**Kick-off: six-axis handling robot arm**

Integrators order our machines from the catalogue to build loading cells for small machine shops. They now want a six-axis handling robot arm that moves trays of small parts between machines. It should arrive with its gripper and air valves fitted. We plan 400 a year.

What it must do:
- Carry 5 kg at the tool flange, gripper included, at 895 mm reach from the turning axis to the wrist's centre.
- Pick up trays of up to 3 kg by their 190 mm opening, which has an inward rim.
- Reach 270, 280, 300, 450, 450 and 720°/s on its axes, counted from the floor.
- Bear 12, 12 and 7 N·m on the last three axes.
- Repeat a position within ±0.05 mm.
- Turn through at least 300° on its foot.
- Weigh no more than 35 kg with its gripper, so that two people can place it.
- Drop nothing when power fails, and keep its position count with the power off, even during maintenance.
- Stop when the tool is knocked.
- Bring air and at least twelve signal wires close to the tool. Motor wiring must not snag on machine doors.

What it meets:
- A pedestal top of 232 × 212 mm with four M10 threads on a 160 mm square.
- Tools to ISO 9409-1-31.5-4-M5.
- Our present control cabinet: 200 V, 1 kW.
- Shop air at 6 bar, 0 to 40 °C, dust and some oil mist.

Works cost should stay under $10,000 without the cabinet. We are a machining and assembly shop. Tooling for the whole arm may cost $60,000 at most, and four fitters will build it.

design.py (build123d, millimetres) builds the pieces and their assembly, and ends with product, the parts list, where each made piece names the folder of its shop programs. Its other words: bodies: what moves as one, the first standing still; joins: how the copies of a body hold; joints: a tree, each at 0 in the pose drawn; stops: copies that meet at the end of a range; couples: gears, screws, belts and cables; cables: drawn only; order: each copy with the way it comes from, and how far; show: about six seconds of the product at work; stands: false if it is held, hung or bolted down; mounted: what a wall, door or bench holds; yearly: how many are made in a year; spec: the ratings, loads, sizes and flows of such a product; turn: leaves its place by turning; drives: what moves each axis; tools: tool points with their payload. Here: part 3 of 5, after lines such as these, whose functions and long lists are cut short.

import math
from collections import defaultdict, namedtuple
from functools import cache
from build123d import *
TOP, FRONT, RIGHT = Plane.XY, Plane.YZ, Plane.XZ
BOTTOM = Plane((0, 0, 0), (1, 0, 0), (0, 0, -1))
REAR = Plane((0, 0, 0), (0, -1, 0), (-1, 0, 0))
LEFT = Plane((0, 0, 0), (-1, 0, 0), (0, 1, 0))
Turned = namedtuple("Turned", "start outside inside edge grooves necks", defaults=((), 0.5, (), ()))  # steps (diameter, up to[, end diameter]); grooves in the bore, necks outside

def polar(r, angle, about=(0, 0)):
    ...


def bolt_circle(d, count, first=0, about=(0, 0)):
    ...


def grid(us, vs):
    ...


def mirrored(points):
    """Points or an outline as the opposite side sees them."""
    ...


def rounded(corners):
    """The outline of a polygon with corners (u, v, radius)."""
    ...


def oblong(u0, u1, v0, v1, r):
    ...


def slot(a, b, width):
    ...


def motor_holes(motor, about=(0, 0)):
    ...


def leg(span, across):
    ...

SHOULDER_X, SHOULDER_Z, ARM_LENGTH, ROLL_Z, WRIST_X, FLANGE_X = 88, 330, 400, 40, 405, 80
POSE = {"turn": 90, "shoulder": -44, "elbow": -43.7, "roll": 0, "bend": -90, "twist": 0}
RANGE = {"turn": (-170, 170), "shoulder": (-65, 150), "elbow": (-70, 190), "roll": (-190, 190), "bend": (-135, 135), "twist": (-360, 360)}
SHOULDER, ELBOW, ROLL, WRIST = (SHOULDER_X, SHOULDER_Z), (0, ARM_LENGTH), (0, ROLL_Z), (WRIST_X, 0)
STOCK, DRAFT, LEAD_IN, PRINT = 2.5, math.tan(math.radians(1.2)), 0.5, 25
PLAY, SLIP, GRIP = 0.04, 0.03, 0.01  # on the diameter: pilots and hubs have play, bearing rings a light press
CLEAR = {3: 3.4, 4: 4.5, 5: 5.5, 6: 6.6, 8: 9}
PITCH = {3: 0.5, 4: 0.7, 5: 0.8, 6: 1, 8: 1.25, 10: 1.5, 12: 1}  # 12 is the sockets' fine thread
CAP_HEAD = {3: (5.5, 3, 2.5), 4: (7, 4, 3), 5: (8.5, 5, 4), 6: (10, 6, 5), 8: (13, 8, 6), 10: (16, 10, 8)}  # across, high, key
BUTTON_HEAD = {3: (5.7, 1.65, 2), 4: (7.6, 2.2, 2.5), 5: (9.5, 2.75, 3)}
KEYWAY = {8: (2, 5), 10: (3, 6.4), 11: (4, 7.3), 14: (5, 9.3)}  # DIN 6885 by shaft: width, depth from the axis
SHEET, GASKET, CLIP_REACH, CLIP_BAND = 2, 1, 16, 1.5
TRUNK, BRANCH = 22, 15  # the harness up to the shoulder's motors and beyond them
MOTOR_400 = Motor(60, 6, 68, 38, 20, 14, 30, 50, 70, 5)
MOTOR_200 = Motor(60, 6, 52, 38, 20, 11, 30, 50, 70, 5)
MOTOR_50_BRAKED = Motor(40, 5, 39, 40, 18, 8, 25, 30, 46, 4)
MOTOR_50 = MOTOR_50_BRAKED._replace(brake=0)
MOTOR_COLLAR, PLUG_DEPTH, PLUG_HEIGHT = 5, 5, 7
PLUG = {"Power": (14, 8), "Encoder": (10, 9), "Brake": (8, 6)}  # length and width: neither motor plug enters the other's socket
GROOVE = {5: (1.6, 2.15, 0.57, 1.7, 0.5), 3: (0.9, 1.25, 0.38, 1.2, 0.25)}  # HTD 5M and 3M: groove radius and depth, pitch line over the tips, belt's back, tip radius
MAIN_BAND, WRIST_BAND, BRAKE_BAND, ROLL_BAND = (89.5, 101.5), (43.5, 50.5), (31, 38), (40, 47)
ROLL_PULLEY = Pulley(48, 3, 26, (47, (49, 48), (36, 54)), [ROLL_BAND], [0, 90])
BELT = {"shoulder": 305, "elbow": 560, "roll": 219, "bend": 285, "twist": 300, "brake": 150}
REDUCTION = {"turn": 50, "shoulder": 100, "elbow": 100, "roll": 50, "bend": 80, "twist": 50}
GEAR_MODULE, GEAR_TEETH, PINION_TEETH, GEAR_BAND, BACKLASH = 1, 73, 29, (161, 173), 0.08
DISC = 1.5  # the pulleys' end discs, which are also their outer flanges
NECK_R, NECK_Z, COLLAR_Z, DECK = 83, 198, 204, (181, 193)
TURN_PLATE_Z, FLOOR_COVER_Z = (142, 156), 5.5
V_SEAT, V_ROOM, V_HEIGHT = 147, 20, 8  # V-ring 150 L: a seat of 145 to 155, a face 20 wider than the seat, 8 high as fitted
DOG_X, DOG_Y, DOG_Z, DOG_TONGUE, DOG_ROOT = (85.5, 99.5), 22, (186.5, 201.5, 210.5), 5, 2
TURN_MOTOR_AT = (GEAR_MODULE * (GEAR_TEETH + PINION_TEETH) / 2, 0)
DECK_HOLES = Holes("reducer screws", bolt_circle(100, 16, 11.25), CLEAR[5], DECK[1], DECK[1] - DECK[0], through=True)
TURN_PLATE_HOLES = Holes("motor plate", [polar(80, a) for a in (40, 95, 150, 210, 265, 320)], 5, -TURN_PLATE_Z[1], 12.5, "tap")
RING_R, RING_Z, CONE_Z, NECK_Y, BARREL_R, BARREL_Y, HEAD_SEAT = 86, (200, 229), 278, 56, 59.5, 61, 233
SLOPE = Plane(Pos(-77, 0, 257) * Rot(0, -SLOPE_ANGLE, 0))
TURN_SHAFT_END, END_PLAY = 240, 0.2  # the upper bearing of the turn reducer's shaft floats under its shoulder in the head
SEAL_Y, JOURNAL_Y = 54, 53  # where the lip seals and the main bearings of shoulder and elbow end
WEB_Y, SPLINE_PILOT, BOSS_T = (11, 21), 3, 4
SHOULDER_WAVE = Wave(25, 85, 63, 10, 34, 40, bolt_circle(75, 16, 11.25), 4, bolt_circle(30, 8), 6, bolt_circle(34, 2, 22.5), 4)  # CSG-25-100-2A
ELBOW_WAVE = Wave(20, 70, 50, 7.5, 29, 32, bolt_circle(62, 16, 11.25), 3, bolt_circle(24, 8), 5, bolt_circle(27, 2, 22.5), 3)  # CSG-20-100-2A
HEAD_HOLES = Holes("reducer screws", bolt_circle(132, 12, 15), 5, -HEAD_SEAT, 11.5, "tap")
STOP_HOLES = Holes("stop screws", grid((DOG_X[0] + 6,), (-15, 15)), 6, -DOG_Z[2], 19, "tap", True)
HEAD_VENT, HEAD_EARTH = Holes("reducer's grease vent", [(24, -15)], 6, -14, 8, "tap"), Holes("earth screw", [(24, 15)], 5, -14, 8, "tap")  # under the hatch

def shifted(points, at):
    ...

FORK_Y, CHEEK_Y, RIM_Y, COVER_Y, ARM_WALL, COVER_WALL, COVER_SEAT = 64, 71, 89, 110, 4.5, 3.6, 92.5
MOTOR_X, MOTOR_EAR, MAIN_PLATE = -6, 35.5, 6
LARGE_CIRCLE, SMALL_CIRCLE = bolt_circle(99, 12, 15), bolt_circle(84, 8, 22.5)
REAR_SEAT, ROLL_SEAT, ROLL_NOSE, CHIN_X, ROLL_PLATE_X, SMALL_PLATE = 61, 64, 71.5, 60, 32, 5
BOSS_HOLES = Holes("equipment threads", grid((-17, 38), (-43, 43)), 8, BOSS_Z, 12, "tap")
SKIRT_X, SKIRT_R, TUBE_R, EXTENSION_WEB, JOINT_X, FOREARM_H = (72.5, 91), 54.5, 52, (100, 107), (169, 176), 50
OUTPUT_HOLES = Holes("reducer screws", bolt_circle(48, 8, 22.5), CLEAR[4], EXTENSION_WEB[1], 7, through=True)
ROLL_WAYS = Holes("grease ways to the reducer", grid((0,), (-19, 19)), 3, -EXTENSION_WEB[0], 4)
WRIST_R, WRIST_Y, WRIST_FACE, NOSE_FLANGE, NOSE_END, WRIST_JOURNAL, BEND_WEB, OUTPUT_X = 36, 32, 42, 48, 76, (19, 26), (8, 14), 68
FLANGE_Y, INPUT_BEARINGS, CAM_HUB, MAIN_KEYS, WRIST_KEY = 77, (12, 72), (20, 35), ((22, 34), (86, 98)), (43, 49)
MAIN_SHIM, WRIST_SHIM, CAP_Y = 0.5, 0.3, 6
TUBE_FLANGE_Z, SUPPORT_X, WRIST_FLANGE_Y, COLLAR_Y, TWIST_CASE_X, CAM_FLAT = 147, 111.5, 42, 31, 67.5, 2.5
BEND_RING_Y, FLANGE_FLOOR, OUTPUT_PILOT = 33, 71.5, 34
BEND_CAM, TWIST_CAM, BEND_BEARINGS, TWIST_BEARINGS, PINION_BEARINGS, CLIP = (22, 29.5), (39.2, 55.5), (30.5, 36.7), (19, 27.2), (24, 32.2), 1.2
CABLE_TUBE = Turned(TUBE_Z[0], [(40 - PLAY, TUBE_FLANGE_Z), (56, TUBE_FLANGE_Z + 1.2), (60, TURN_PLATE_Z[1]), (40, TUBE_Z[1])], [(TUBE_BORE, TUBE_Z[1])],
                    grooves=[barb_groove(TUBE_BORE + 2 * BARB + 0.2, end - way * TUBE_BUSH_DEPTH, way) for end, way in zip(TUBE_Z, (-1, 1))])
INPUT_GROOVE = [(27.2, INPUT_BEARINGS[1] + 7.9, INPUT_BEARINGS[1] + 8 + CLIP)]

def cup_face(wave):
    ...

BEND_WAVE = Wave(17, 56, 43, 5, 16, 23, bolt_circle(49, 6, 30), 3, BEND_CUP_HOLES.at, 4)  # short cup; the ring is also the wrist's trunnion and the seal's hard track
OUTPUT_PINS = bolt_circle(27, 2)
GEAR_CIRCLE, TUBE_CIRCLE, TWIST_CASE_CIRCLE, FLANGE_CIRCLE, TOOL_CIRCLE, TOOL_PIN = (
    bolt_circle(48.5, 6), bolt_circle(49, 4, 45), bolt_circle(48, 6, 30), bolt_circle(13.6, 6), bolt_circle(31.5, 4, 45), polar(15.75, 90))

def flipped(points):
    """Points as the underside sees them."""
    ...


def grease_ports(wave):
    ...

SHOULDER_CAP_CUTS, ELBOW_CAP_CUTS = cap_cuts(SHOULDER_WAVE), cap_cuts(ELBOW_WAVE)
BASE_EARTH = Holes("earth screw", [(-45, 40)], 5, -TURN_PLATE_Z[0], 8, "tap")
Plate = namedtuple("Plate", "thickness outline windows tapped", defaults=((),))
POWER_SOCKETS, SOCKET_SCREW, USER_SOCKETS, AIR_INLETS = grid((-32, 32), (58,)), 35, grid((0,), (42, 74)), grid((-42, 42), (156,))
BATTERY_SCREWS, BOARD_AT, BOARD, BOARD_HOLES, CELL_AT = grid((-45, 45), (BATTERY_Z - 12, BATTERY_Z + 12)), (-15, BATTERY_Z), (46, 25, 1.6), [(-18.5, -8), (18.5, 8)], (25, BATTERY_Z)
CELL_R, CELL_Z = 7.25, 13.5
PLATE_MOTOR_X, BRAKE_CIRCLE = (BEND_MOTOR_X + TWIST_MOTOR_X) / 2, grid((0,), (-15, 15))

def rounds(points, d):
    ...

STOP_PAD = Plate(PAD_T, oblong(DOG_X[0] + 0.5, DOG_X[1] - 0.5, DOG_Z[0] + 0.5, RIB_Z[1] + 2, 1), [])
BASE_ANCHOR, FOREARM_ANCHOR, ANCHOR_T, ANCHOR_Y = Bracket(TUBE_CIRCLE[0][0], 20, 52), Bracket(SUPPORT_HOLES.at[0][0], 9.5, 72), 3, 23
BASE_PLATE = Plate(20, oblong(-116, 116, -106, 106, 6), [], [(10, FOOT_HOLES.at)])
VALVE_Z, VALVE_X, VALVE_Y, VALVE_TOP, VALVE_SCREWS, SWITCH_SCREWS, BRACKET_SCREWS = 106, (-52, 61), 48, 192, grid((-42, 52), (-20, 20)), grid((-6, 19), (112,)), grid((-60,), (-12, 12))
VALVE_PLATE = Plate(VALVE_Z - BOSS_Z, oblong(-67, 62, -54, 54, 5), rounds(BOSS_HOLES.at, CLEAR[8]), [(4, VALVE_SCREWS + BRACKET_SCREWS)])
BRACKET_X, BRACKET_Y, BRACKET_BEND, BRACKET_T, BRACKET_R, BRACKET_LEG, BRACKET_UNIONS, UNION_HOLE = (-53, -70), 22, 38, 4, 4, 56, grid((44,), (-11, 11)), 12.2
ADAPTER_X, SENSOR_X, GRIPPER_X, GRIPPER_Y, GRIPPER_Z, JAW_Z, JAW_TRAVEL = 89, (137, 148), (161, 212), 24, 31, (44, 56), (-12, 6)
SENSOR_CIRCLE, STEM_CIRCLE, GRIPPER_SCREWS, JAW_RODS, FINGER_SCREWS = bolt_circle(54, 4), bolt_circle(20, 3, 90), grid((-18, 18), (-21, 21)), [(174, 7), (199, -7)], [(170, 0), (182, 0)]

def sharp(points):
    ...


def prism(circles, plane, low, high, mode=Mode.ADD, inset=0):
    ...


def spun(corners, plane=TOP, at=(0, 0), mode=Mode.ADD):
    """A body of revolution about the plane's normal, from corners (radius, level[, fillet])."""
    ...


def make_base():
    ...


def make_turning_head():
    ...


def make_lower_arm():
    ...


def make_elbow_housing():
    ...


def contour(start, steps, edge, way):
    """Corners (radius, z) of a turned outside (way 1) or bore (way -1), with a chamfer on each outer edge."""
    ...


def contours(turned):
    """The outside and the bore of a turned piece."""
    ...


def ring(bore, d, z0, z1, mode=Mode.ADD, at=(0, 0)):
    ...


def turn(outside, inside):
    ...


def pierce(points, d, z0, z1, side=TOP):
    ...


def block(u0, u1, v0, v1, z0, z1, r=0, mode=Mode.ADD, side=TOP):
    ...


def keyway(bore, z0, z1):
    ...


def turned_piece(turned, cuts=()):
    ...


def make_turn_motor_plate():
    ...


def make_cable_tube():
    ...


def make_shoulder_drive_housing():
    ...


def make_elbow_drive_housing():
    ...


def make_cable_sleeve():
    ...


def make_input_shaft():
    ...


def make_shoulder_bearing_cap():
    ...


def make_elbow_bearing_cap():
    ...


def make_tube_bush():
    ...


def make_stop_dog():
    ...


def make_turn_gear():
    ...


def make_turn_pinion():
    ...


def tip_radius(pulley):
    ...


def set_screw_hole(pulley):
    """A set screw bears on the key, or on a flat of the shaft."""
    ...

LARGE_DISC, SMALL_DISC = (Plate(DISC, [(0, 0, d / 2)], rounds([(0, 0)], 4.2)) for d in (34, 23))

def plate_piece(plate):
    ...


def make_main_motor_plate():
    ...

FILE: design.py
def make_large_end_disc():
    return plate_piece(LARGE_DISC)


def make_small_end_disc():
    return plate_piece(SMALL_DISC)


def make_base_plate():
    return plate_piece(BASE_PLATE)


def make_valve_plate():
    return plate_piece(VALVE_PLATE)


def make_stop_pad():
    return plate_piece(STOP_PAD)


def anchor_outline(anchor, end, corner=0):
    """An anchor's foot, notched round the harness, as far as x = end."""
    toe = anchor.screw - 5
    horn = leg(anchor.notch + 1.1, toe + 1)
    return [(toe + 2, 2 - ANCHOR_Y, 2), (end - corner, corner - ANCHOR_Y, corner), (end - corner, ANCHOR_Y - corner, corner), (toe + 2, ANCHOR_Y - 2, 2),
            (toe + 1, horn, 1), (0, 0, -anchor.notch), (toe + 1, -horn, 1)]


def anchor_heel(anchor):
    """Where the foot ends and the bend begins."""
    return anchor.screw + 8


def anchor_piece(anchor):
    heel, t, top = anchor_heel(anchor), ANCHOR_T, anchor.clamp + 7
    with BuildPart() as angle:
        prism(anchor_outline(anchor, heel), TOP, 0, t)
        revolve(angle.faces().sort_by(Axis.X)[-1], Axis((heel, 0, 2 * t), (0, -1, 0)), 90)
        prism(rounded([(-ANCHOR_Y, 2 * t, 0), (ANCHOR_Y, 2 * t, 0), (ANCHOR_Y, top, 4), (-ANCHOR_Y, top, 4)]), FRONT, heel + t, heel + 2 * t)
        pierce(grid((anchor.screw,), (-anchor.screw, anchor.screw)), CLEAR[3], 0, t)
        pierce([(-CLIP_REACH, anchor.clamp)], 4, heel + t, heel + 2 * t, FRONT)
    return angle.part


def make_base_anchor():
    return anchor_piece(BASE_ANCHOR)


def make_forearm_anchor():
    return anchor_piece(FOREARM_ANCHOR)


def make_battery_board():
    """The board with two sockets for cells, so that a new one is plugged in before the old one comes out, and one for the encoders' lead."""
    with BuildPart() as piece:
        add(plate_piece(Plate(BOARD[2], oblong(-BOARD[0] / 2, BOARD[0] / 2, -BOARD[1] / 2, BOARD[1] / 2, 0), rounds(BOARD_HOLES, 3.2))))
        for x, y in ((-18, 6.5), (-18, -0.5), (16, -5)):
            block(x - 3, x + 3, y - 2.5, y + 2.5, BOARD[2], 7.3)
    return piece.part


# The underside of the bracket's sloping leg, from the end of its bend.
BRACKET_SLOPE = Plane(Pos(BRACKET_X[1], 0, -BRACKET_R) * Rot(0, -BRACKET_BEND, 180) * Pos(0, 0, BRACKET_R))

def make_hose_bracket():
    with BuildPart() as bracket:
        block(BRACKET_X[1], BRACKET_X[0], -BRACKET_Y, BRACKET_Y, 0, BRACKET_T)
        revolve(bracket.faces().sort_by(Axis.X)[0], Axis((BRACKET_X[1], 0, -BRACKET_R), (0, -1, 0)), BRACKET_BEND)
        prism(rounded([(0, -BRACKET_Y, 0), (BRACKET_LEG, -BRACKET_Y, 5), (BRACKET_LEG, BRACKET_Y, 5), (0, BRACKET_Y, 0)]), BRACKET_SLOPE, 0, BRACKET_T)
        pierce(BRACKET_SCREWS, CLEAR[4], 0, BRACKET_T)
        pierce(BRACKET_UNIONS, UNION_HOLE, 0, BRACKET_T, BRACKET_SLOPE)
    return bracket.part


# ---- Bought parts
def hexagon(across):
    return sharp(bolt_circle(across / math.cos(math.radians(30)), 6))


def shank(d, length):
    return [(0, -length), (0.4 * d, -length), (d / 2, 0.1 * d - length), (d / 2, 0)]


def cap_screw(d, length):
    across, high, key = CAP_HEAD[d]
    with BuildPart() as screw:
        spun([*shank(d, length), (across / 2, 0), (across / 2, 0.9 * high), (0.45 * across, high), (0, high)])
        prism(hexagon(key), TOP, 0.45 * high, high, Mode.SUBTRACT)
    return screw.part


def button_screw(d, length):
    across, high, key = BUTTON_HEAD[d]
    with BuildPart() as screw:
        spun([*shank(d, length), (across / 2, 0), (across / 2, 0.2 * high), (0.3 * across, high, 0.3 * across), (0, high)])
        prism(hexagon(key), TOP, 0.4 * high, high, Mode.SUBTRACT)
    return screw.part


def set_screw(d, length):
    with BuildPart() as screw:
        spun([*shank(d, length), (0, 0)])
        prism(hexagon(d / 2), TOP, -0.4 * length, 0, Mode.SUBTRACT)
    return screw.part


def washer(bore, d, thickness):
    with BuildPart() as piece:
        ring(bore, d, 0, thickness)
    return piece.part


def pillar(length, stud):
    with BuildPart() as piece:
        spun([*shank(4, stud), (0, 0)])
        prism(hexagon(7), TOP, 0, length)
        ring(0, 4, length - 9, length, Mode.SUBTRACT)
    return piece.part


def tapped_pillar(length):
    with BuildPart() as piece:
        prism(hexagon(7), TOP, 0, length)
        ring(0, 4, 0, length, Mode.SUBTRACT)
    return piece.part


def p_clip(d):
    """A lined clamp for a bundle, which runs along y beside the screw."""
    centre = (CLIP_REACH, d / 2 + CLIP_BAND)
    with BuildPart() as piece:
        prism([(0, 0, 4.5), (CLIP_REACH, -5, 0), (CLIP_REACH, 5, 0)], TOP, 0, CLIP_BAND)
        prism([(*centre, d / 2 + CLIP_BAND - 0.2)], RIGHT, -5, 5)
        prism([(*centre, d / 2 + 0.1)], RIGHT, -5, 5, Mode.SUBTRACT)
        pierce([(0, 0)], CLEAR[4], 0, CLIP_BAND)
    return piece.part


def dowel(d, length):
    return turned_piece(Turned(0, [(d, length)], edge=0.4))


def spring_pin(d, length):
    with BuildPart() as pin:
        turn(contour(0, [(d, length)], 0.1 * d, 1), [(0.3 * d, 0), (0.3 * d, length)])
        block(0, d, -0.05 * d, 0.05 * d, 0, length, mode=Mode.SUBTRACT)
    return pin.part


def parallel_key(length):
    with BuildPart() as key:
        prism(slot((0, 1.5), (0, length - 1.5), 3), FRONT, 3.2, 6.2)
    return key.part


def circlip(bore, groove):
    with BuildPart() as clip:
        ring(bore - 3.5, groove, 0, CLIP)
        block(groove / 2 - {26: 3.8, 30: 4.8}[bore], bore / 2 - 1.6, -6, 6, 0, CLIP)  # the lugs for the pliers
        block(0, groove, -2.5, 2.5, 0, CLIP, mode=Mode.SUBTRACT)
    return clip.part


def bearing_ring(bore, d, width, outer, sealed):
    """The inner ring with its raceway, or the outer ring with the track of its balls and its seals."""
    section = (d - bore) / 2
    with BuildPart() as piece:
        turn(*contours(Turned(0, [(d if outer else bore + 0.64 * section, width)], [(d - 0.56 * section if outer else bore, width)], 0.3)))
        with Locations((0, 0, width / 2)):
            Torus((d + bore) / 4, 0.28 * section + 0.03 * (not outer), mode=Mode.ADD if outer else Mode.SUBTRACT)
        if outer and sealed:
            thick = min(1, width / 8)
            for z in (0.5, width - 0.5 - thick):
                ring(bore + 0.64 * section + 0.1, d - 0.5 * section, z, z + thick)
    return piece.part


def lip_seal(shaft, d, width):
    r, out = shaft / 2, d / 2
    with BuildPart() as seal:
        spun([(out - 0.4, 0), (out, 0.4), (out, width), (r + 0.6, width), (r - 0.15, 0.4 * width), (r + 0.8, 0.2 * width), (r + 1.8, 0.2 * width),
              (r + 1.8, width - 1.4), (out - 1.5, width - 1.4), (out - 1.5, 0)])
    return seal.part


def v_ring():
    """As fitted: stretched from its free bore of 135 onto its seat, its lip swung out by the face that it presses on."""
    section = [(-0.15, 0), (5, 0), (5, 3.4), (2.6, 4), (8.3, V_HEIGHT - 0.6), (7.8, V_HEIGHT + 0.3), (1.8, 5.4), (-0.15, 5.4)]
    with BuildPart() as seal:
        spun([(V_SEAT / 2 + r, z) for r, z in section])
    return seal.part


def o_ring(bore, cord):
    with BuildPart() as seal:
        Torus((bore + cord) / 2, cord / 2)
    return seal.part


def motor_section(motor):
    """A servo motor's case, fluted at the corners for its screws."""
    half, flute = motor.square / 2, motor.circle / 2 * math.cos(math.radians(45)) - CAP_HEAD[motor.screw][0] / 2 - 0.6
    quarter = [(half, flute, 1), (flute, flute, motor.screw - 0.5), (flute, half, 1)]
    return rounded([(*polar(math.hypot(u, v), math.degrees(math.atan2(v, u)) + 90 * k), r) for k in range(4) for u, v, r in quarter])


def plug_outline(lead, v=0):
    """A plug or its socket; the cut corner is the key."""
    x, y = (size / 2 for size in PLUG[lead])
    return sharp([(-x, v - y), (x, v - y), (x, v + y - 2), (x - 2, v + y), (-x, v + y)])


def motor_length(motor):
    return motor.stator + motor.brake + motor.encoder


def motor_stator(motor):
    half = motor.square / 2
    with BuildPart() as stator:
        block(-half, half, -half, half, -motor.flange, 0, motor.square / 8)
        prism(motor_section(motor), TOP, -motor.stator, -motor.flange)
        turn(contour(-1, [(motor.pilot - PLAY, 2.5)], 0.3, 1), [])
        ring(0, half + 1, 5 - motor.stator, -motor.flange - 3, Mode.SUBTRACT)
        ring(0, motor.shaft + 3.1, -motor.stator, 3, Mode.SUBTRACT)
        pierce(motor_holes(motor), CLEAR[motor.screw], -motor.flange, 0)
    return stator.part


def shaft_key(d, z0, z1):
    width, depth = KEYWAY[d]
    prism(slot((0, z0 + width / 2), (0, z1 - width / 2), width), FRONT, 3, depth - 0.3)


def motor_rotor(motor):
    r = (motor.shaft - SLIP) / 2
    with BuildPart() as rotor:
        ring(0, motor.shaft + 3, -motor.stator - motor.brake - 6, MOTOR_COLLAR)
        ring(0, motor.square / 2, 5.1 - motor.stator, -motor.flange - 3.1)  # magnets
        ring(0, motor.square / 2, -motor.stator - motor.brake - 6, -motor.stator - motor.brake - 5)  # code disc
        if motor.brake:
            ring(0, 0.6 * motor.square, -motor.stator - 9, -motor.stator - 6)  # brake disc
        turn(contour(0, [(2 * r, motor.reach)], LEAD_IN, 1), [])
        shaft_key(motor.shaft, MOTOR_COLLAR + 1, motor.reach - 2)
        ring(0, 4, motor.reach - 10, motor.reach, Mode.SUBTRACT)
    return rotor.part


def motor_brake(motor):
    with BuildPart() as brake:
        prism(motor_section(motor), TOP, -motor.stator - motor.brake, -motor.stator)
        ring(0, motor.shaft + 4, -motor.stator - motor.brake, -motor.stator, Mode.SUBTRACT)
        ring(0, 0.6 * motor.square + 1, -motor.stator - 9.2, -motor.stator - 5.8, Mode.SUBTRACT)
    return brake.part


def motor_encoder(motor):
    end = -motor_length(motor)
    with BuildPart() as encoder:
        spun([(0, end), (0.45 * motor.square, end, 2), (0.45 * motor.square, end + motor.encoder), (0, end + motor.encoder)])
        ring(0, motor.square / 2 + 4, end + motor.encoder - 9, end + motor.encoder, Mode.SUBTRACT)
        for lead, v in (("Power", -6), ("Encoder", 6)):
            prism(plug_outline(lead, v), TOP, end, end + PLUG_DEPTH, Mode.SUBTRACT)
    return encoder.part


def plug(lead):
    with BuildPart() as piece:
        prism(plug_outline(lead), TOP, -PLUG_HEIGHT, PLUG_DEPTH)
    return piece.part


def brake_body():
    with BuildPart() as brake:
        turn(*contours(Turned(-28, [(36, 0)], [(8.1, 0)])))
        ring(0, 24, -12.2, -8.8, Mode.SUBTRACT)
        pierce(BRAKE_CIRCLE, 3, -6, 0)
        prism(plug_outline("Brake", 10), TOP, -28, PLUG_DEPTH - 28, Mode.SUBTRACT)
    return brake.part


def brake_rotor():
    with BuildPart() as rotor:
        turn(contour(-26, [(8 - SLIP, 14.5)], LEAD_IN, 1), [])
        ring(0, 23, -12, -9)
        ring(0, 11, 0.5, 5.5)
        shaft_key(8, 6, 14)
        ring(0, 4, 4.5, 14.5, Mode.SUBTRACT)
    return rotor.part


def circular_spline(wave):
    top = WEB_Y[1] + wave.width
    with BuildPart() as spline:
        turn(*contours(Turned(WEB_Y[1], [(wave.outer - PLAY, top)], [(wave.cup + 0.2, top)], 0.3)))
        pierce(wave.ring_holes, CLEAR[wave.ring_screw], WEB_Y[1], top)
    return spline.part


def cup_section(wave, bore, boss_height):
    """(radius, height over the mounting face) round a flexspline."""
    r, boss, rim = wave.cup / 2, (wave.boss - PLAY) / 2, wave.length - 0.5
    return [(bore / 2, 0), (boss, 0), (boss, 3), (r, 3, 1), (r, rim), (r - 0.6, rim), (r - 0.6, 3.6, 0.4), (boss, 3.6), (boss, boss_height), (bore / 2, boss_height)]


def flexspline(wave):
    face = cup_face(wave)
    with BuildPart() as cup:
        spun([(r, face - height, *corner) for r, height, *corner in cup_section(wave, wave.boss / 2, BOSS_T)])
        pierce(wave.cup_holes, CLEAR[wave.cup_screw], face - BOSS_T, face)
        pierce(wave.pins, wave.pin, face - BOSS_T, face)
    return cup.part


def bend_flexspline():
    face = BEND_WEB[1]
    with BuildPart() as cup:
        spun([(r, face + height, *corner) for r, height, *corner in cup_section(BEND_WAVE, 9.2, 6.4)])
        pierce(BEND_WAVE.cup_holes, BEND_WAVE.cup_screw, face, face + 6.4)
    return cup.part


def wave_generator(cup, cam, hub, ends, bore):
    """The cam with its thin ball bearing, on a hub with a keyway or a flat."""
    with BuildPart() as generator:
        turn(contour(cam[0], [(cup - 1.3, cam[1])], 0.3, 1), [])
        ring(0, hub, *ends)
        spun([(0, ends[0]), *contour(ends[0], [(bore, ends[1])], 0.3, -1), (0, ends[1])], mode=Mode.SUBTRACT)
        if bore in KEYWAY:
            keyway(bore, *ends)
        else:
            block(CAM_FLAT + 0.02, 4, -2.5, 2.5, ends[0] + 1.5, ends[1] - 1.5)
    return generator.part


def rollers(r, z, size):
    """The crossed rollers' ridge on a profile that rises."""
    return [(r, z - size), (r + size, z), (r, z + size)]


def turn_reducer_ring():
    with BuildPart() as spline:
        spun([(41.1, DECK[1]), (55 - PLAY / 2, DECK[1]), *rollers(55 - PLAY / 2, 217, 5), (55 - PLAY / 2, 227), (43, 227), (43, 209), (41.1, 209)])
        pierce(DECK_HOLES.at, 5, DECK[1], DECK[1] + 20)
    return spline.part


def turn_reducer_output():
    with BuildPart() as output:
        spun([(55.05, 203), *rollers(55.05, 217, 5), (55.05, 229), (41, 229), (41, 196), (40.4, 196), (40.4, 229.8), (57, 229.8), (57, HEAD_SEAT), (71 - PLAY / 2, HEAD_SEAT), (71 - PLAY / 2, 203)])
        pierce(HEAD_HOLES.at, CLEAR[5], 203, HEAD_SEAT)
    return output.part


def turn_reducer_input():
    with BuildPart() as shaft:
        turn(*contours(Turned(GEAR_BAND[1], [(55 - SLIP, 183), (55 + GRIP, DECK[1]), (60, 196), (80.7, 208), (54, HEAD_SEAT), (50 + GRIP, TURN_SHAFT_END)], [(42, TURN_SHAFT_END)], 0.3)))
        pierce(GEAR_CIRCLE, 3, GEAR_BAND[1], GEAR_BAND[1] + 20)
    return shaft.part


ROLL_RING_X = ROLL_SEAT + 22


def roll_reducer_ring():
    with BuildPart() as spline:
        spun([(19, ROLL_SEAT), (19, ROLL_SEAT + 3), (22.1, ROLL_SEAT + 3), (22.1, 76), (30.05, 76), *rollers(30.05, 81, 3), (30.05, ROLL_RING_X), (40 - PLAY / 2, ROLL_RING_X), (40 - PLAY / 2, ROLL_SEAT)])
        pierce(bolt_circle(74, 12, 15), CLEAR[3], ROLL_SEAT, ROLL_RING_X)
    return spline.part


def roll_reducer_output():
    r, end = 30 - PLAY / 2, EXTENSION_WEB[0]
    with BuildPart() as output:
        spun([(21.4, 68), (22, 68), (22, 76.5), (r, 76.5), *rollers(r, 81, 3), (r, end), (17, end), (17, end - 2), (13.1, end - 2), (13.1, 90), (21.4, 90)])
        pierce(OUTPUT_HOLES.at, 4, end - 9.5, end)
        pierce(ROLL_WAYS.at, ROLL_WAYS.d, 90, end)
    return output.part


def roll_reducer_input():
    hub_end = ROLL_PULLEY.hub[-1][1]
    with BuildPart() as shaft:
        turn(*contours(Turned(ROLL_BAND[0], [(26 - SLIP, hub_end), (30 + GRIP, ROLL_SEAT), (33, 68.5), (42.7, 75), (26, 97)], [(21, 97)], 0.3)))
        for angle in ROLL_PULLEY.set_screws:
            block(-6, 6, ROLL_BAND[0], hub_end, 12.5, 14, mode=Mode.SUBTRACT, side=FRONT.rotated((0, 0, angle)))
    return shaft.part


def bend_reducer_ring():
    with BuildPart() as spline:
        turn(*contours(Turned(WRIST_JOURNAL[0], [(50 + GRIP, WRIST_JOURNAL[1]), (BEND_WAVE.outer, BEND_RING_Y)], [(BEND_WAVE.cup + 0.2, BEND_RING_Y)], 0.3)))
        pierce(BEND_WAVE.ring_holes, 3, BEND_RING_Y - 6, BEND_RING_Y)
    return spline.part


def twist_reducer_ring():
    with BuildPart() as case:
        spun([(18.1, NOSE_FLANGE), *rollers(18.1, 63.5, 2), (18.1, TWIST_CASE_X), (28 - PLAY / 2, TWIST_CASE_X), (28 - PLAY / 2, NOSE_FLANGE, 0.6)])
        pierce(TWIST_CASE_CIRCLE, CLEAR[3], NOSE_FLANGE, TWIST_CASE_X)
    return case.part


def twist_reducer_output():
    pilot = (OUTPUT_PILOT - PLAY) / 2
    with BuildPart() as output:
        spun([(17.4, 49), (18, 49), *rollers(18, 63.5, 2), (18, TWIST_CASE_X), (pilot, TWIST_CASE_X), (pilot, OUTPUT_X + 1), (4, OUTPUT_X + 1), (4, 61), (17.4, 61)])
        pierce(FLANGE_CIRCLE, 3, OUTPUT_X - 5.5, OUTPUT_X + 1)
        pierce(OUTPUT_PINS, 4, OUTPUT_X - 4, OUTPUT_X + 1)
    return output.part


def belt(follower, centre, driver, band):
    """A toothed belt, drawn by its back: its teeth are left out"""
    wheels = [(*at, tip_radius(pulley) + 0.02) for pulley, at in ((follower, centre), (driver, (0, 0)))]
    margin = 1 if driver.pitch == 5 else 0.5
    with BuildPart() as piece:
        prism(wheels, TOP, band[0] + margin, band[1] - margin, inset=-GROOVE[driver.pitch][3])
        prism(wheels, TOP, *band, Mode.SUBTRACT)
    return piece.part


def power_socket(side):
    with BuildPart() as socket:
        block(-14.5, 14.5, -40, 40, 0, 4.5, 4)
        block(-12, 12, -30, 30, 4, 24, 4)
        block(-9.5, 9.5, -26.5, 26.5, -12, 0, 2)
        block(-9.5, 9.5, -26.5, 26.5, 14, 24, 2, Mode.SUBTRACT)
        pierce(grid((0,), (-SOCKET_SCREW, SOCKET_SCREW)), CLEAR[3], 0, 5)
        prism([(0, 9, 3)], FRONT, -15, 15)  # pins for the hood's latch
        block(side * 5 - 1, side * 5 + 1, 24.5, 27, 13, 24)  # code rib
        add([ring(0, 1.6, 14, 22, Mode.PRIVATE, (4.4 * (i - 1.5), 4.8 * (k - 4.5))) for i, k in grid(range(4), range(10))])
    return socket.part


def bulkhead(d, length, across, high, mouth, bore=0):
    """A threaded socket or air union with a hexagon."""
    with BuildPart() as piece:
        spun([*shank(d, length), (0, 0)])
        prism(hexagon(across), TOP, 0, high / 2)
        ring(mouth, across - 1, high / 2, high)
        if bore:
            pierce([(0, 0)], bore, -length, high)
    return piece.part


def battery_holder():
    with BuildPart() as holder:
        block(-13, 13, -9, 9, 0, 6, 1.5)
        prism([(0, CELL_Z, CELL_R + 1.5)], FRONT, -5, 5)
        prism([(0, CELL_Z, CELL_R - 0.02)], FRONT, -14, 14, Mode.SUBTRACT)
        pierce(grid((-9, 9), (0,)), 3, 0, 5)
    return holder.part


def battery():
    with BuildPart() as cell:
        ring(0, 2 * CELL_R, -12.5, 12.5)
    return cell.part


def cable_lug():
    with BuildPart() as lug:
        prism([(0, 0, 5), (0, 4.5, 2.5)], TOP, 0, 1)
        block(-2, 2, 5.5, 6.5, 0, 4)
        prism([(0, 5, 3)], LEFT, 6, 11)
        ring(0, 5.3, 0, 1, Mode.SUBTRACT)
    return lug.part


def valve_island():
    x0, x1 = VALVE_X
    with BuildPart() as island:
        prism(rounded([(x0, VALVE_Z, 0), (8, VALVE_Z, 0), (8, VALVE_TOP, 2), (x0, VALVE_TOP, 6)]), RIGHT, -VALVE_Y, VALVE_Y)  # bus node
        for side in (-1, 1):  # seams between its modules
            skin = sorted((side * (VALVE_Y - 0.6), side * VALVE_Y))
            block(-17, -16, 136, VALVE_TOP, *skin, mode=Mode.SUBTRACT, side=RIGHT)
            for z in (154, 174):
                block(x0, 8, z, z + 1, *skin, mode=Mode.SUBTRACT, side=RIGHT)
        block(8, x1, -VALVE_Y, VALVE_Y, VALVE_Z, 138, 2)  # manifold
        for y in range(-40, 41, 16):
            block(10, x1 - 1, 136, VALVE_TOP - 3, y - 7.4, y + 7.4, 4, side=RIGHT)  # valves
        pierce(grid((22, 36, 50), (166, 178)), 6, VALVE_Y - 3, VALVE_Y, RIGHT)
        pierce(BOSS_HOLES.at, 15, VALVE_Z, VALVE_Z + 9)
        pierce(VALVE_SCREWS, CLEAR[4], VALVE_Z, VALVE_Z + 6)
        pierce(VALVE_SCREWS, 9, VALVE_Z + 6, VALVE_TOP)
        pierce(SWITCH_SCREWS, 3, VALVE_Y - 7, VALVE_Y, RIGHT)
        pierce(BUS_SCREWS, 3, -x0 - 7, -x0, REAR)
        add([prism([(*at, 5)], REAR, -x0, 12 - x0, Mode.PRIVATE) for at in VALVE_PORTS])
        prism([(*SWITCH_INPUT, 4)], RIGHT, VALVE_Y, VALVE_Y + 5)
    return island.part


VALVE_PORTS, SWITCH_INPUT = grid((-12, 10, 32), (124, 140, 156)), (-40, 168)
BUS_PORT = (-32, 166)
BUS_SCREWS = shifted(grid((0,), (-12.5, 12.5)), BUS_PORT)  # D-sub, 9 poles


def bus_plug():
    (u, v), face = BUS_PORT, -VALVE_X[0]
    with BuildPart() as hood:  # without its upright gland, which would meet the lower arm within the elbow's range
        block(u - 8, u + 8, v - 16, v + 16, face, face + 4, 2, side=REAR)
        block(u - 7, u + 7, v - 9.5, v + 9.5, face, face + 38, 2, side=REAR)
        pierce(BUS_SCREWS, CLEAR[3], face, face + 4, REAR)
    return hood.part


def pressure_switch():
    with BuildPart() as switch:
        block(-21, 34, VALVE_Z + 0.5, 134, VALVE_Y + 2, VALVE_Y + 14, 2, side=RIGHT)
        block(-9.5, 29, VALVE_Z + 0.5, 134, VALVE_Y, VALVE_Y + 2, side=RIGHT)
        for x, top in ((-9, 157), (13, 160)):
            ring(0, 11, 134, top, at=(x, -VALVE_Y - 8))
        ring(0, 5, 160, 168, at=(13, -VALVE_Y - 8))
        for x in (-7, 24):  # blanking plugs
            ring(0, 6, VALVE_Z - 7, VALVE_Z + 1, at=(x, -VALVE_Y - 10))
        pierce(SWITCH_SCREWS, CLEAR[3], VALVE_Y, VALVE_Y + 10, RIGHT)
        pierce(SWITCH_SCREWS, 6.5, VALVE_Y + 10, VALVE_Y + 14, RIGHT)
    return switch.part


def silencer():
    with BuildPart() as piece:
        prism(hexagon(15), TOP, -5, 0)
        turn(contour(-17, [(14, -3)], 1, 1), [])
        ring(0, 12, -7, 0, Mode.SUBTRACT)
    return piece.part


def collision_sensor():
    with BuildPart() as sensor:
        turn(contour(ADAPTER_X - 2, [(16 - PLAY, ADAPTER_X), (66, ADAPTER_X + 4), (80, SENSOR_X[0]), (32 - PLAY, SENSOR_X[1])], 0.8, 1), [])
        pierce(SENSOR_CIRCLE, CLEAR[4], ADAPTER_X, ADAPTER_X + 8)
        pierce(SENSOR_CIRCLE, 8, ADAPTER_X + 8, SENSOR_X[0])
        pierce(STEM_CIRCLE, 4, SENSOR_X[1] - 9, SENSOR_X[1])
    return sensor.part


def gripper_body():
    with BuildPart() as body:
        block(-GRIPPER_Y, GRIPPER_Y, -GRIPPER_Z, GRIPPER_Z, *GRIPPER_X, 3, side=FRONT)
        pierce(GRIPPER_SCREWS, CLEAR[5], *GRIPPER_X, FRONT)
        pierce(GRIPPER_SCREWS, 9.5, GRIPPER_X[1] - 5, GRIPPER_X[1], FRONT)
        for side in (TOP, BOTTOM):
            pierce(JAW_RODS, 8.1, -GRIPPER_Z + 3, GRIPPER_Z, side)
            pierce(JAW_RODS, 12.1, JAW_TRAVEL[0], JAW_TRAVEL[1] + 6, side)
    return body.part


def gripper_jaw():
    with BuildPart() as jaw:
        block(GRIPPER_X[0] + 2, GRIPPER_X[1] - 2, -GRIPPER_Y + 4, GRIPPER_Y - 4, *JAW_Z, 3)
        for at in JAW_RODS:
            ring(0, 8, -14, JAW_Z[0], at=at)
            ring(0, 12, 0, 6, at=at)  # piston
        pierce(FINGER_SCREWS, 5, JAW_Z[1] - 9, JAW_Z[1])
    return jaw.part


ON_HEAD = Pos(0, 0, BASE_PLATE.thickness)
ON_BASE = ON_HEAD * Rot(0, 0, -POSE["turn"])
ON_ARM = ON_HEAD * Pos(SHOULDER_X, 0, SHOULDER_Z) * Rot(0, POSE["shoulder"], 0)
ON_ELBOW = ON_ARM * Pos(0, 0, ARM_LENGTH) * Rot(0, -POSE["elbow"], 0)
ON_FOREARM = ON_ELBOW * Pos(0, 0, ROLL_Z) * Rot(POSE["roll"], 0, 0)
ON_WRIST = ON_FOREARM * Pos(WRIST_X, 0, 0) * Rot(0, -POSE["bend"], 0)
ON_FLANGE = ON_WRIST * Rot(POSE["twist"], 0, 0)
FRAME = {"base": ON_BASE, "head": ON_HEAD, "lower arm": ON_ARM, "elbow": ON_ELBOW, "forearm": ON_FOREARM, "wrist": ON_WRIST, "flange": ON_FLANGE}
OVER = Rot(180, 0, 0)

# ---- Every piece and where its copies stand, in the order of assembly
# The links' castings are heat treated to T6 before they are machined. Cap screws are of class 12.9.
# Screws go in with medium thread locker, plugs, flanges and end discs that close a grease room and covers without a cut gasket with sealant. The input shafts of axes 2 to 5 run in sealed bearings, which keep the reducers' grease off the belts.
BLUE, CAST, BAR, STEEL, SHEET_STEEL, GEAR_STEEL = "#1753b8 paint", "aluminium A356", "aluminium 6061-T6", "steel C45", "mild steel S235", "alloy steel 42CrMo4"
PIECES, SHAPES, PLACES, BODIES, JOINS, JOINTS, COUPLES, ORDER = {}, {}, defaultdict(list), defaultdict(list), [], [], [], []


def made(name, shape, material, finish):
    PIECES[name], SHAPES[name] = {"folder": shape.__name__[5:], "material": material, "finish": finish}, shape
    return name


def bought(name, what, shape, *sizes, **facts):
    PIECES[name], SHAPES[name] = {"bought": what, **facts}, lambda: shape(*sizes)
    return name


def threads(points, d, mouth, end, side=TOP, male=False):
    return [{"male": male, "d": d, "pitch": PITCH[d], "from": list(side.from_local_coords((*at, mouth))), "to": list(side.from_local_coords((*at, end)))} for at in points]


def spot(link, side=TOP, at=(0, 0), level=0):
    return FRAME[link] * side.location * Pos(*at, level)


def way_of(place, way=(0, 0, 1)):
    return [round(c, 6) for c in (place * Pos(*way)).position - place.position]


def copy_of(piece, body, place):
    PLACES[piece].append(place)
    BODIES[body].append(f"{piece}-{len(PLACES[piece])}")
    return BODIES[body][-1]


def bring(steps, copies, place, sense=1, travel=60):
    """A step of the order: the copies come along the z of a place, from above it or (sense -1) from below."""
    steps.append({"put": copies, "from": way_of(place, (0, 0, sense)), "travel": travel})
    return copies


def put(steps, piece, body, place, sense=1, travel=60, to=None, join="press"):
    copy, = bring(steps, [copy_of(piece, body, place)], place, sense, travel)
    JOINS.extend([[copy, to, join]] * bool(to))
    return copy


def put_group(steps, name, group, place, sense=1, travel=150):
    steps.append({"group": name, "steps": group})
    bring(steps, ["@" + name], place, sense, travel)


def one_by_one(steps, copies, place, points, lift):
    """Copies that come in from the side, toward the middle of their pattern, before they go down into their places."""
    for copy, at in zip(copies, points):
        steps.append({"put": [copy], "path": [way_of(place, (0, 0, lift)), way_of(place, (2 * at[0], 2 * at[1], 0))]})
    return copies


def screws(steps, kind, d, length, body, place, points, level, sense=1, travel=60, sideways=False, black=False):
    """Screws whose heads bear at a level of a place, on its upper side or (sense -1) its underside."""
    standard, shape = {"Cap": ("ISO4762", cap_screw), "Button": ("ISO7380", button_screw), "Set": ("ISO4026", set_screw)}[kind]
    piece = bought(f"{kind} screw M{d}x{length}", f"{standard} M{d}x{length}", shape, d, length, finish="zinc steel" if kind == "Cap" and d > 5 and not black else "blackened steel")
    copies = [copy_of(piece, body, place * Pos(*at, level) * Rot(90 - 90 * sense, 0, 0)) for at in points]
    return one_by_one(steps, copies, place, points, sense * (length + 3)) if sideways else bring(steps, copies, place, sense, travel)


BEARINGS = {6000: (10, 26, 8, 19), 6803: (17, 26, 5, 8), 6903: (17, 30, 7, 17), 6806: (30, 42, 7, 24), 6809: (45, 58, 7, 38), 6810: (50, 65, 7, 50),
            6811: (55, 72, 9, 81), 6913: (65, 90, 13, 210), 6916: (80, 110, 16, 380)}  # bore, outside, width, grams


def bearing(steps, number, place, inner, outer, sense=1, travel=60, sealed=False):
    """A ball bearing; inner and outer are the body and the copy that each ring is pressed to, or None where it slides."""
    *sizes, grams = BEARINGS[number]
    code = f"{number} 2RS" if sealed else number
    label = code if number == 6913 else number  # the one size that is fitted both open and sealed
    what = f"BEARING {number}" if sizes[0] < 20 and not sealed else "ball bearing {} C3 {}x{}x{}".format(code, *sizes) + ", sealed on both sides, greased for life" * sealed
    rings = [copy_of(bought(f"Bearing {label} {name} ring", what, bearing_ring, *sizes, name == "outer", sealed, finish="steel", material="bearing steel 100Cr6", grams=round(share * grams)), body, place)
             for name, (body, _), share in (("inner", inner, 0.4), ("outer", outer, 0.6))]
    JOINS.extend([copy, seat, "press"] for copy, (_, seat) in zip(rings, (inner, outer)) if seat)
    bring(steps, rings, place, sense, travel)


def seal(steps, sizes, body, place, housing, rubber="NBR", sense=1):
    """A lip seal. Its open side, at the place, faces the grease."""
    size = "{}x{}x{}".format(*sizes)
    piece = bought(f"Lip seal {size}", f"radial shaft seal {size} {rubber}", lip_seal, *sizes, finish="black rubber", material=f"rubber {rubber}", grams=round(sizes[1] * sizes[2] / 22))
    put(steps, piece, body, place, sense, to=housing)


def clip(steps, bore, groove, body, place, sense):
    put(steps, bought(f"Circlip {bore}", f"internal circlip DIN 472 {bore}x1.2", circlip, bore, groove, finish="blackened steel", material="spring steel", grams=2, flexible=True), body, place, sense)


def shim(steps, bore, d, thickness, body, place, sense=1):
    what = f"shim ring {bore}x{d}x{thickness}, chosen by measurement from a set in steps of 0.05"
    put(steps, bought(f"Shim {bore}", what, washer, bore + 0.1, d, thickness, finish="steel", material="steel"), body, place, sense)


def bearing_pair(steps, number, housing, place, levels, inner, outer, sealed=False):
    """Two bearings with a circlip between them, which holds their shaft both ways. The spacer turns inside the circlip's lugs and takes the end screw's force past the balls."""
    spacer, d = {6803: ("Spacer ring", 19), 6903: ("Shim ring", 20)}[number]
    between = place * Pos(0, 0, levels[1] - CLIP)
    clip(steps, BEARINGS[number][1], housing.grooves[0][0], outer[0], between, -1)
    bearing(steps, number, place * Pos(0, 0, levels[0]), inner, outer, -1, sealed=sealed)
    put(steps, bought(spacer, f"bearing spacer ring 17x{d}x{CLIP}", washer, 17.05, d, CLIP, finish="steel", material="steel"), inner[0], between)
    bearing(steps, number, place * Pos(0, 0, levels[1]), inner, outer, sealed=sealed)

def bevel_bearings(steps, housing, place, levels, inner, outer):
    """A bevel shaft's bearings, and the shim that sets its cone."""
    bearing_pair(steps, 6903, housing, place, levels, inner, outer)
    shim(steps, 17, 20, WRIST_SHIM, inner[0], place * Pos(0, 0, levels[0] - WRIST_SHIM), -1)


def dowels(steps, d, length, body, place, points, level, to, sense=1):
    for at in points:
        put(steps, bought(f"Dowel {d}x{length}", f"ISO2338 {d}x{length}", dowel, d, length), body, place * Pos(*at, level), sense, to=to)


def spring_pins(steps, d, length, body, place, points, level, to, sense=1):
    """A pair of pins in a reducer. They give where its holes and ours are not quite the same distance apart; their slits point outward, across the load."""
    piece = bought(f"Spring pin {d}x{length}", f"slotted spring pin ISO 8752 {d}x{length}", spring_pin, d, length, finish="blackened steel", material="spring steel")
    for u, v in points:
        put(steps, piece, body, place * Pos(u, v, level) * Rot(0, 0, math.degrees(math.atan2(v, u))), sense, to=to)


def post(name, length, stud):
    return bought(name, f"hexagon pillar M4x{length}, male and female", pillar, length, stud, finish="zinc steel", material="steel", grams=length // 3,
                  threads=threads([(0, 0)], 4, 0, -stud, male=True) + threads([(0, 0)], 4, length, length - 9))


def bond(steps, body, place, length=8):
    """An earth wire's lug, on a seat that is masked from the paint."""
    put(steps, bought("Bonding lug", "toothed ring terminal M5, 1.5 mm2", cable_lug, finish="yellow plastic", material="copper", grams=1), body, place, travel=30)
    screws(steps, "Button", 5, length, body, place, [(0, 0)], 1, travel=30)
    return place


def cable_clamp(steps, d, body, place):
    """Gives the middle of the clamp, with y along the bundle."""
    put(steps, bought(f"Cable clamp {d}", f"lined P-clip {d} mm", p_clip, d, finish="blackened steel", material="steel", grams=6), body, place, travel=30)
    screws(steps, "Button", 4, 8, body, place, [(0, 0)], CLIP_BAND, travel=30)
    return place * Pos(CLIP_REACH, 0, d / 2 + CLIP_BAND)


def anchor_clamp(steps, d, body, place, anchor):
    return cable_clamp(steps, d, body, place * REAR.location * Pos(CLIP_REACH, anchor.clamp, -anchor_heel(anchor) - ANCHOR_T) * Rot(0, 0, 180))


def key(steps, ends, body, place, shaft):
    length = ends[1] - ends[0]
    copy = copy_of(bought(f"Key 3x3x{length}", f"parallel key DIN 6885 A 3x3x{length}", parallel_key, length, finish="steel", material=STEEL), body, place * Pos(0, 0, ends[0]))
    bring(steps, [copy], place * FRONT.location, travel=6)
    JOINS.append([copy, shaft, "press"])


def hinge(name, on, moves, place, sense=1):
    JOINTS.append({"name": name, "type": "hinge", "on": on, "moves": moves, "at": list(place.position), "axis": way_of(place, (0, 0, sense))})
    if name in RANGE:
        JOINTS[-1]["range"] = [round(end - POSE[name], 1) for end in RANGE[name]]


MOTORS = {MOTOR_400: ("400 W", 1.27, 1500), MOTOR_200: ("200 W", 0.64, 1200), MOTOR_50_BRAKED: ("50 W braked", 0.16, 550), MOTOR_50: ("50 W", 0.16, 300)}  # N m, grams
PLUGS, MOTOR_COPIES = {}, {}


def servo(steps, axis, motor, link, place, tapped=4):
    """A servo motor, brought up to its plate from behind, with a screw for each of the plate's tapped holes."""
    size, torque, grams = MOTORS[motor]
    what = (f"AC servo motor 200 V {size.split()[0]} W {torque} N m, {3 * torque:.2g} peak, 3000 rpm rated, 6000 at most, with keyed shaft, absolute encoder"
            + f" and 24 V spring brake of {1.2 * torque:.2g} N m" * bool(motor.brake))
    parts = [("stator", motor_stator, link, "black paint", 0.5 if motor.brake else 0.7), ("rotor", motor_rotor, f"{axis} motor", "steel", 0.22), ("encoder", motor_encoder, link, "black plastic", 0.08)]
    copies = [copy_of(bought(f"Motor {size} {part}", what, shape, motor, finish=finish, material="steel", grams=round(share * grams)), body, place)
              for part, shape, body, finish, share in parts + [("brake", motor_brake, link, "dark grey paint", 0.2)] * bool(motor.brake)]
    PIECES[f"Motor {size} rotor"]["threads"] = threads([(0, 0)], 4, motor.reach, motor.reach - 10)
    bring(steps, copies, place, -1)
    screws(steps, "Cap", motor.screw, 2 * motor.flange, link, place, motor_holes(motor)[:tapped], -motor.flange, -1, motor_length(motor))
    for lead, v in (("Power", -6), ("Encoder", 6)):
        PLUGS[axis, lead] = place * Pos(0, v, -motor_length(motor))
        put(steps, bought(f"{lead} plug", f"keyed 6-pole {lead.lower()} plug" + " 250 V 9 A" * (lead == "Power"), plug, lead, finish="black plastic", material="PA6", grams=4), link, PLUGS[axis, lead], -1, 12, copies[2])  # plugs latch in their sockets
    hinge(f"{axis} motor", link, f"{axis} motor", place)
    MOTOR_COPIES[axis] = copies[:2]


def reducer(axis, size, part, shape, *sizes, grams, tapped=None):
    kind = {"turn": "hollow unit with crossed-roller bearing", "roll": "hollow unit with crossed-roller bearing", "twist": "unit with crossed-roller bearing",
            "bend": "short-cup component set, its ring hardened and ground outside"}.get(axis, "high-torque component set")
    return bought(f"{axis.capitalize()} {part}", f"strain wave reducer size {size}, {REDUCTION[axis]}:1, {kind}", shape, *sizes, finish="steel", material="steel", grams=grams, threads=tapped or [])


def geared(axis, link, place, ratio, output="flexspline"):
    """The wave generator's hinge, and its coupling to the axis."""
    hinge(f"{axis} input", link, f"{axis} input", place)
    COUPLES.append({"follows": f"{axis} input", "drive": axis, "ratio": ratio, "unit": True, "between": [f"{axis.capitalize()} {part}-1" for part in ("wave generator", output)]})


def end_disc(steps, large, body, place, level):
    piece = made("Large end disc", make_large_end_disc, SHEET_STEEL, "zinc steel") if large else made("Small end disc", make_small_end_disc, SHEET_STEEL, "zinc steel")
    put(steps, piece, body, place * Pos(0, 0, level))
    screws(steps, "Button", 4, 10, body, place, [(0, 0)], level + DISC)


def end_washer(steps, d, body, place, level, sense, length=None):
    what, sizes, usual = {3: ("large washer DIN 9021 3.2x9x0.8", (3.2, 9, 0.8), 6), 4: ("large washer DIN 9021 4.3x12x1", (4.3, 12, 1), 10)}[d]
    put(steps, bought(f"Washer M{d}", what, washer, *sizes, finish="zinc steel", material="steel"), body, place * Pos(0, 0, level) * Rot(90 - 90 * sense, 0, 0))
    screws(steps, "Button", d, length or usual, body, place, [(0, 0)], level + sense * sizes[2], sense)


def pulley(steps, name, shape, sizes, body, place, sense=1):
    copy = put(steps, made(name, shape, BAR, "aluminium"), body, place, sense)
    for angle in sizes.set_screws:
        tip = KEYWAY[sizes.bore][1] - 0.3 if sizes.bore in KEYWAY else sizes.bore / 2 - 0.5
        screws(steps, "Set", 3, 6, body, place * Rot(0, 0, angle) * FRONT.location, set_screw_hole(sizes).at, tip + 6, travel=8)
    return copy


def belted(steps, name, link, place, band, follower, driver):
    """A belt over two pulleys, each given as (joint, copy, sizes, centre)."""
    length, pitch = BELT[name], driver[2].pitch
    piece = bought(f"{name.capitalize()} belt", f"toothed belt {length}-{pitch}M-{2 * pitch}", belt, follower[2], (follower[3][0] - driver[3][0], follower[3][1] - driver[3][1]), driver[2], band, finish="black rubber", material="rubber CR", grams=length * pitch ** 2 // 600)
    steps.append({"put": [copy_of(piece, link, place * Pos(*driver[3]))], "in_place": "wound"})  # an endless belt, laid on slack and tensioned by sliding the motor or brake
    COUPLES.append({"follows": follower[0], "drive": driver[0], "between": [follower[1], driver[1]], "belt": steps[-1]["put"][0]})


# Axis 1: the reducer goes onto the head, both onto the base, then gear and motor from below.
base, head = spot("base"), spot("head")
hinge("turn", "base", "head", base)
put(ORDER, made("Base", make_base, CAST, BLUE), "base", base)
bearing(ORDER, 6811, base * Pos(0, 0, 184), ("turn input", "Turn wave generator-1"), ("base", "Base-1"))
put(ORDER, bought("V-ring", "V-ring seal 150 L", v_ring, finish="black rubber", material="rubber NBR", grams=15), "base", base * Pos(0, 0, NECK_Z), to="Base-1")  # held by its own stretch
bench = []
put(bench, made("Turning head", make_turning_head, CAST, BLUE), "head", head)
seal(bench, (40, 52, 8), "head", head * Pos(0, 0, 241), "Turning head-1", sense=-1)
unit = []  # the upper bearing is pressed on by its inner ring while the shaft stands on the anvil; its outer ring then slides into the head
bring(unit, [copy_of(reducer("turn", 32, "circular spline", turn_reducer_ring, grams=850, tapped=threads(DECK_HOLES.at, 5, DECK[1], DECK[1] + 20)), "base", base),
             copy_of(reducer("turn", 32, "flexspline", turn_reducer_output, grams=1100), "head", head),
             copy_of(reducer("turn", 32, "wave generator", turn_reducer_input, grams=550, tapped=threads(GEAR_CIRCLE, 3, GEAR_BAND[1], GEAR_BAND[1] + 20)), "turn input", base)], base)
bearing(unit, 6810, head * Pos(0, 0, HEAD_SEAT), ("turn input", "Turn wave generator-1"), ("head", None))
put_group(bench, "turn reducer", unit, base, -1, 80)
screws(bench, "Cap", 5, 40, "head", head, HEAD_HOLES.at, 203, -1)
put(bench, made("Stop dog", make_stop_dog, "structural steel S355", "blackened steel"), "head", head, -1)
screws(bench, "Cap", 6, 20, "head", head, STOP_HOLES.at, DOG_Z[1], -1)
for side in (RIGHT, RIGHT.offset(-2 * DOG_TONGUE - STOP_PAD.thickness)):  # a pad meets the base's rib just past the range
    put(bench, made("Stop pad", make_stop_pad, "rubber NBR", "black rubber"), "head", spot("head", side, level=DOG_TONGUE), 1 if side is RIGHT else -1, to="Stop dog-1", join="glue")
screws(bench, "Set", 6, 6, "head", spot("head", SLOPE), HEAD_VENT.at, HEAD_VENT.top)
head_lug = bond(bench, "head", spot("head", SLOPE, *HEAD_EARTH.at, HEAD_EARTH.top) * Rot(0, 0, -90))
put_group(ORDER, "head", bench, base)  # the gear's threads draw the shaft into the lower bearing, against a cup on its inner ring
screws(ORDER, "Cap", 5, 30, "base", base, DECK_HOLES.at, DECK[0], -1, 220)
put(ORDER, made("Turn gear", make_turn_gear, GEAR_STEEL, "steel"), "turn input", base, -1, 200)
screws(ORDER, "Cap", 3, 30, "turn input", base, GEAR_CIRCLE, GEAR_BAND[0], -1, 200)
geared("turn", "base", base, -REDUCTION["turn"])
bench, pinion = [], spot("base", TOP, TURN_MOTOR_AT)
put(bench, made("Turn motor plate", make_turn_motor_plate, BAR, "aluminium"), "base", base)
seal(bench, (25, 35, 6), "base", pinion * Pos(0, 0, TURN_PLATE_Z[1] - 2) * OVER, "Turn motor plate-1", "FKM", -1)
for bore, cord, z in ((56, 1.5, TUBE_FLANGE_Z + 0.6), (146, 2, TURN_PLATE_Z[1] - 0.8)):  # squeezed a fifth; the screws of tube and plate stand on their dry sides
    put(bench, bought(f"O-ring {bore}", f"ORING {bore}x{cord}", o_ring, bore, cord, material="rubber NBR"), "base", base * Pos(0, 0, z))
put(bench, made("Cable tube", make_cable_tube, STEEL, "blackened steel"), "base", base)
for end in (Pos(0, 0, CABLE_TUBE.outside[-1][1]), Pos(0, 0, CABLE_TUBE.start) * OVER):
    put(bench, made("Tube bush", make_tube_bush, "acetal (POM)", "white plastic"), "base", base * end, to="Cable tube-1", join="snap")
base_anchor = base * Pos(0, 0, TURN_PLATE_Z[0]) * Rot(0, 180, 0)
put(bench, made("Base anchor", make_base_anchor, SHEET_STEEL, "zinc steel"), "base", base_anchor)
screws(bench, "Cap", 3, 14, "base", base, TUBE_CIRCLE[1:3], TURN_PLATE_Z[0] - ANCHOR_T, -1)
screws(bench, "Cap", 3, 10, "base", base, TUBE_CIRCLE[::3], TURN_PLATE_Z[0], -1)
base_clamp = anchor_clamp(bench, TRUNK, "base", base_anchor, BASE_ANCHOR)
base_lug = bond(bench, "base", spot("base", BOTTOM, *BASE_EARTH.at, BASE_EARTH.top) * Rot(0, 0, 135))
servo(bench, "turn", MOTOR_400, "base", pinion * Pos(0, 0, TURN_PLATE_Z[0]))
put(bench, made("Turn pinion", make_turn_pinion, GEAR_STEEL, "steel"), "turn motor", pinion)
end_disc(bench, False, "turn motor", pinion, GEAR_BAND[1])
put_group(ORDER, "turn motor", bench, base, -1, 260)
screws(ORDER, "Cap", 5, 25, "base", base, flipped(TURN_PLATE_HOLES.at), TURN_PLATE_Z[0], -1, 180)
COUPLES.append({"follows": "turn motor", "drive": "turn input", "ratio": -GEAR_TEETH / PINION_TEETH, "between": ["Turn pinion-1", "Turn gear-1"]})


# Axes 2 and 3: the barrel holds the circular spline and both main bearings; a housing from each side carries it in the fork.
# The housings are shrink fits: chilled to -25 C in a dry bag, they slide through the inner rings by hand. The shim on the cable sleeve is 0.15 thicker than the gap measured, and preloads both bearings.
# The drive side's bearing is open and runs in the reducer's grease. The cable side's faces the dry harness room, so it is sealed; the lip seal outside it is packed with grease.
def fill_barrel(steps, axis, wave, link, barrel, at, number, seal_sizes, sleeve):
    left, right = spot(link, LEFT, *mirrored([at])), spot(link, RIGHT, at)
    put(steps, reducer(axis, wave.size, "circular spline", circular_spline, wave, grams=wave.size ** 3 // 85), link, left, travel=90)
    screws(steps, "Cap", wave.ring_screw, math.ceil(wave.width + 6), link, left, wave.ring_holes, WEB_Y[1] + wave.width)
    for side, size_number, sizes, journal in ((left, number, seal_sizes, f"{axis.capitalize()} drive housing-1"), (right, 6913, (75, 100, 7), sleeve)):
        bearing(steps, size_number, side * Pos(0, 0, JOURNAL_Y - BEARINGS[size_number][2]), ("lower arm", journal), (link, barrel), sealed=side is right)
        seal(steps, sizes, link, side * Pos(0, 0, SEAL_Y), barrel)


def drive_side(axis, wave, housing, at, circle, link, barrel, cap, clocked=0):
    """The round cup goes into the circular spline; the wave generator follows from the other side, in sight, while its shaft is turned by hand."""
    left, body, bench = spot("lower arm", LEFT, at), f"{axis} input", []
    seat, spindle = put(bench, made(f"{axis.capitalize()} drive housing", housing, BAR, "aluminium"), "lower arm", left), []
    spring_pins(bench, wave.pin, 10, "lower arm", left, wave.pins, cup_face(wave) - 3.5, seat, -1)
    put(bench, reducer(axis, wave.size, "flexspline", flexspline, wave, grams=wave.size ** 3 // 250), "lower arm", left, -1)
    screws(bench, "Cap", wave.cup_screw, 16, "lower arm", left, wave.cup_holes, cup_face(wave) - BOSS_T, -1)
    shaft = put(spindle, made("Input shaft", make_input_shaft, STEEL, "blackened steel"), body, left)
    bearing(spindle, 6000, left * Pos(0, 0, INPUT_BEARINGS[1]), (body, shaft), ("lower arm", seat), sealed=True)
    for ends in MAIN_KEYS:
        key(spindle, ends, body, left, shaft)
    put_group(bench, f"{axis} input shaft", spindle, left, travel=80)
    clip(bench, 26, INPUT_GROOVE[0][0], "lower arm", left * Pos(0, 0, INPUT_GROOVE[0][2] - CLIP), 1)
    screws(bench, "Set", 6, 6, "lower arm", left, grease_ports(wave).at, FLANGE_Y)
    put_group(ORDER, f"{axis} drive", bench, left, travel=90)
    screws(ORDER, "Cap", 4, 12, "lower arm", left, circle, FLANGE_Y)
    put(ORDER, reducer(axis, wave.size, "wave generator", wave_generator, wave.cup, (WEB_Y[1] + 1, WEB_Y[1] + wave.width), 15, CAM_HUB, 10, grams=wave.size ** 3 // 90), body, left, -1, 130)
    bearing(ORDER, 6000, left * Pos(0, 0, INPUT_BEARINGS[0]), (body, None), (link, None), -1, 120, sealed=True)
    end_washer(ORDER, 4, body, left, INPUT_BEARINGS[0], -1)
    centre = mirrored([SHOULDER])[0] if link == "head" else (0, 0)
    put(ORDER, made(f"{axis.capitalize()} bearing cap", cap, BAR, "aluminium"), link, spot(link, LEFT, centre) * Rot(0, 0, clocked), -1, 120, barrel)
    geared(axis, "lower arm", left, -REDUCTION[axis] - 1, "flexspline" if link == "head" else "circular spline")  # seen from the flexspline, the ratio is one more


def cable_side(at):
    right = spot("lower arm", RIGHT, at)
    shim(ORDER, 65, 74, MAIN_SHIM, "lower arm", right * Pos(0, 0, JOURNAL_Y))
    put(ORDER, made("Cable sleeve", make_cable_sleeve, BAR, "aluminium"), "lower arm", right)
    screws(ORDER, "Cap", 4, 12, "lower arm", right, SMALL_CIRCLE, FLANGE_Y)


def main_drive(axis, motor, motor_at, at, small, large):
    left, bench = spot("lower arm", LEFT), []
    shaft, joint = left * Pos(*mirrored([motor_at])[0]), left * Pos(*at)
    put(bench, made("Main motor plate", make_main_motor_plate, BAR, "aluminium"), "lower arm", shaft * Pos(0, 0, CHEEK_Y))
    servo(bench, axis, motor, "lower arm", shaft * Pos(0, 0, CHEEK_Y))
    driver = pulley(bench, f"{axis.capitalize()} motor pulley", *small, f"{axis} motor", shaft)
    put_group(ORDER, f"{axis} motor", bench, left, travel=160)
    screws(ORDER, "Cap", 4, 12, "lower arm", shaft, grid((-MOTOR_EAR, MOTOR_EAR), (-9, 9)), CHEEK_Y + MAIN_PLATE)
    wheel = pulley(ORDER, f"{axis.capitalize()} pulley", *large, f"{axis} input", joint)
    belted(ORDER, axis, "lower arm", left, MAIN_BAND, (f"{axis} motor", driver, small[1], *mirrored([motor_at])), (f"{axis} input", wheel, large[1], at))
    end_disc(ORDER, True, f"{axis} input", joint, MAIN_BAND[1])
    end_disc(ORDER, True, f"{axis} motor", shaft, MAIN_BAND[1])


hinge("shoulder", "head", "lower arm", spot("lower arm", LEFT))
fill_barrel(ORDER, "shoulder", SHOULDER_WAVE, "head", "Turning head-1", SHOULDER, 6916, (90, 110, 7), "Cable sleeve-1")
bring(ORDER, [copy_of(made("Lower arm", make_lower_arm, CAST, BLUE), "lower arm", ON_ARM)], head, travel=160)
HEAD_RUN, puller = 228, SHOULDER_CAP_CUTS[1][1][0].at[0][0]  # the harness comes up to the shoulder at this angle, through a clamp on one of the cap's puller threads
drive_side("shoulder", SHOULDER_WAVE, make_shoulder_drive_housing, (0, 0), LARGE_CIRCLE, "head", "Turning head-1", make_shoulder_bearing_cap, 180 - HEAD_RUN - math.degrees(math.asin(CLIP_REACH / puller)))
head_clamp = cable_clamp(ORDER, TRUNK, "head", spot("head", RIGHT, SHOULDER, -CAP_Y) * Rot(0, 0, HEAD_RUN - 90) * Pos(-CLIP_REACH, leg(puller, CLIP_REACH)))
cable_side((0, 0))
hinge("elbow", "lower arm", "elbow", spot("elbow", RIGHT))
bench = []
put(bench, made("Elbow housing", make_elbow_housing, CAST, BLUE), "elbow", ON_ELBOW)
fill_barrel(bench, "elbow", ELBOW_WAVE, "elbow", "Elbow housing-1", (0, 0), 6913, (75, 100, 7), "Cable sleeve-2")
put_group(ORDER, "elbow housing", bench, ON_ARM, travel=180)
drive_side("elbow", ELBOW_WAVE, make_elbow_drive_housing, ELBOW, SMALL_CIRCLE, "elbow", "Elbow housing-1", make_elbow_bearing_cap)
cable_side(ELBOW)
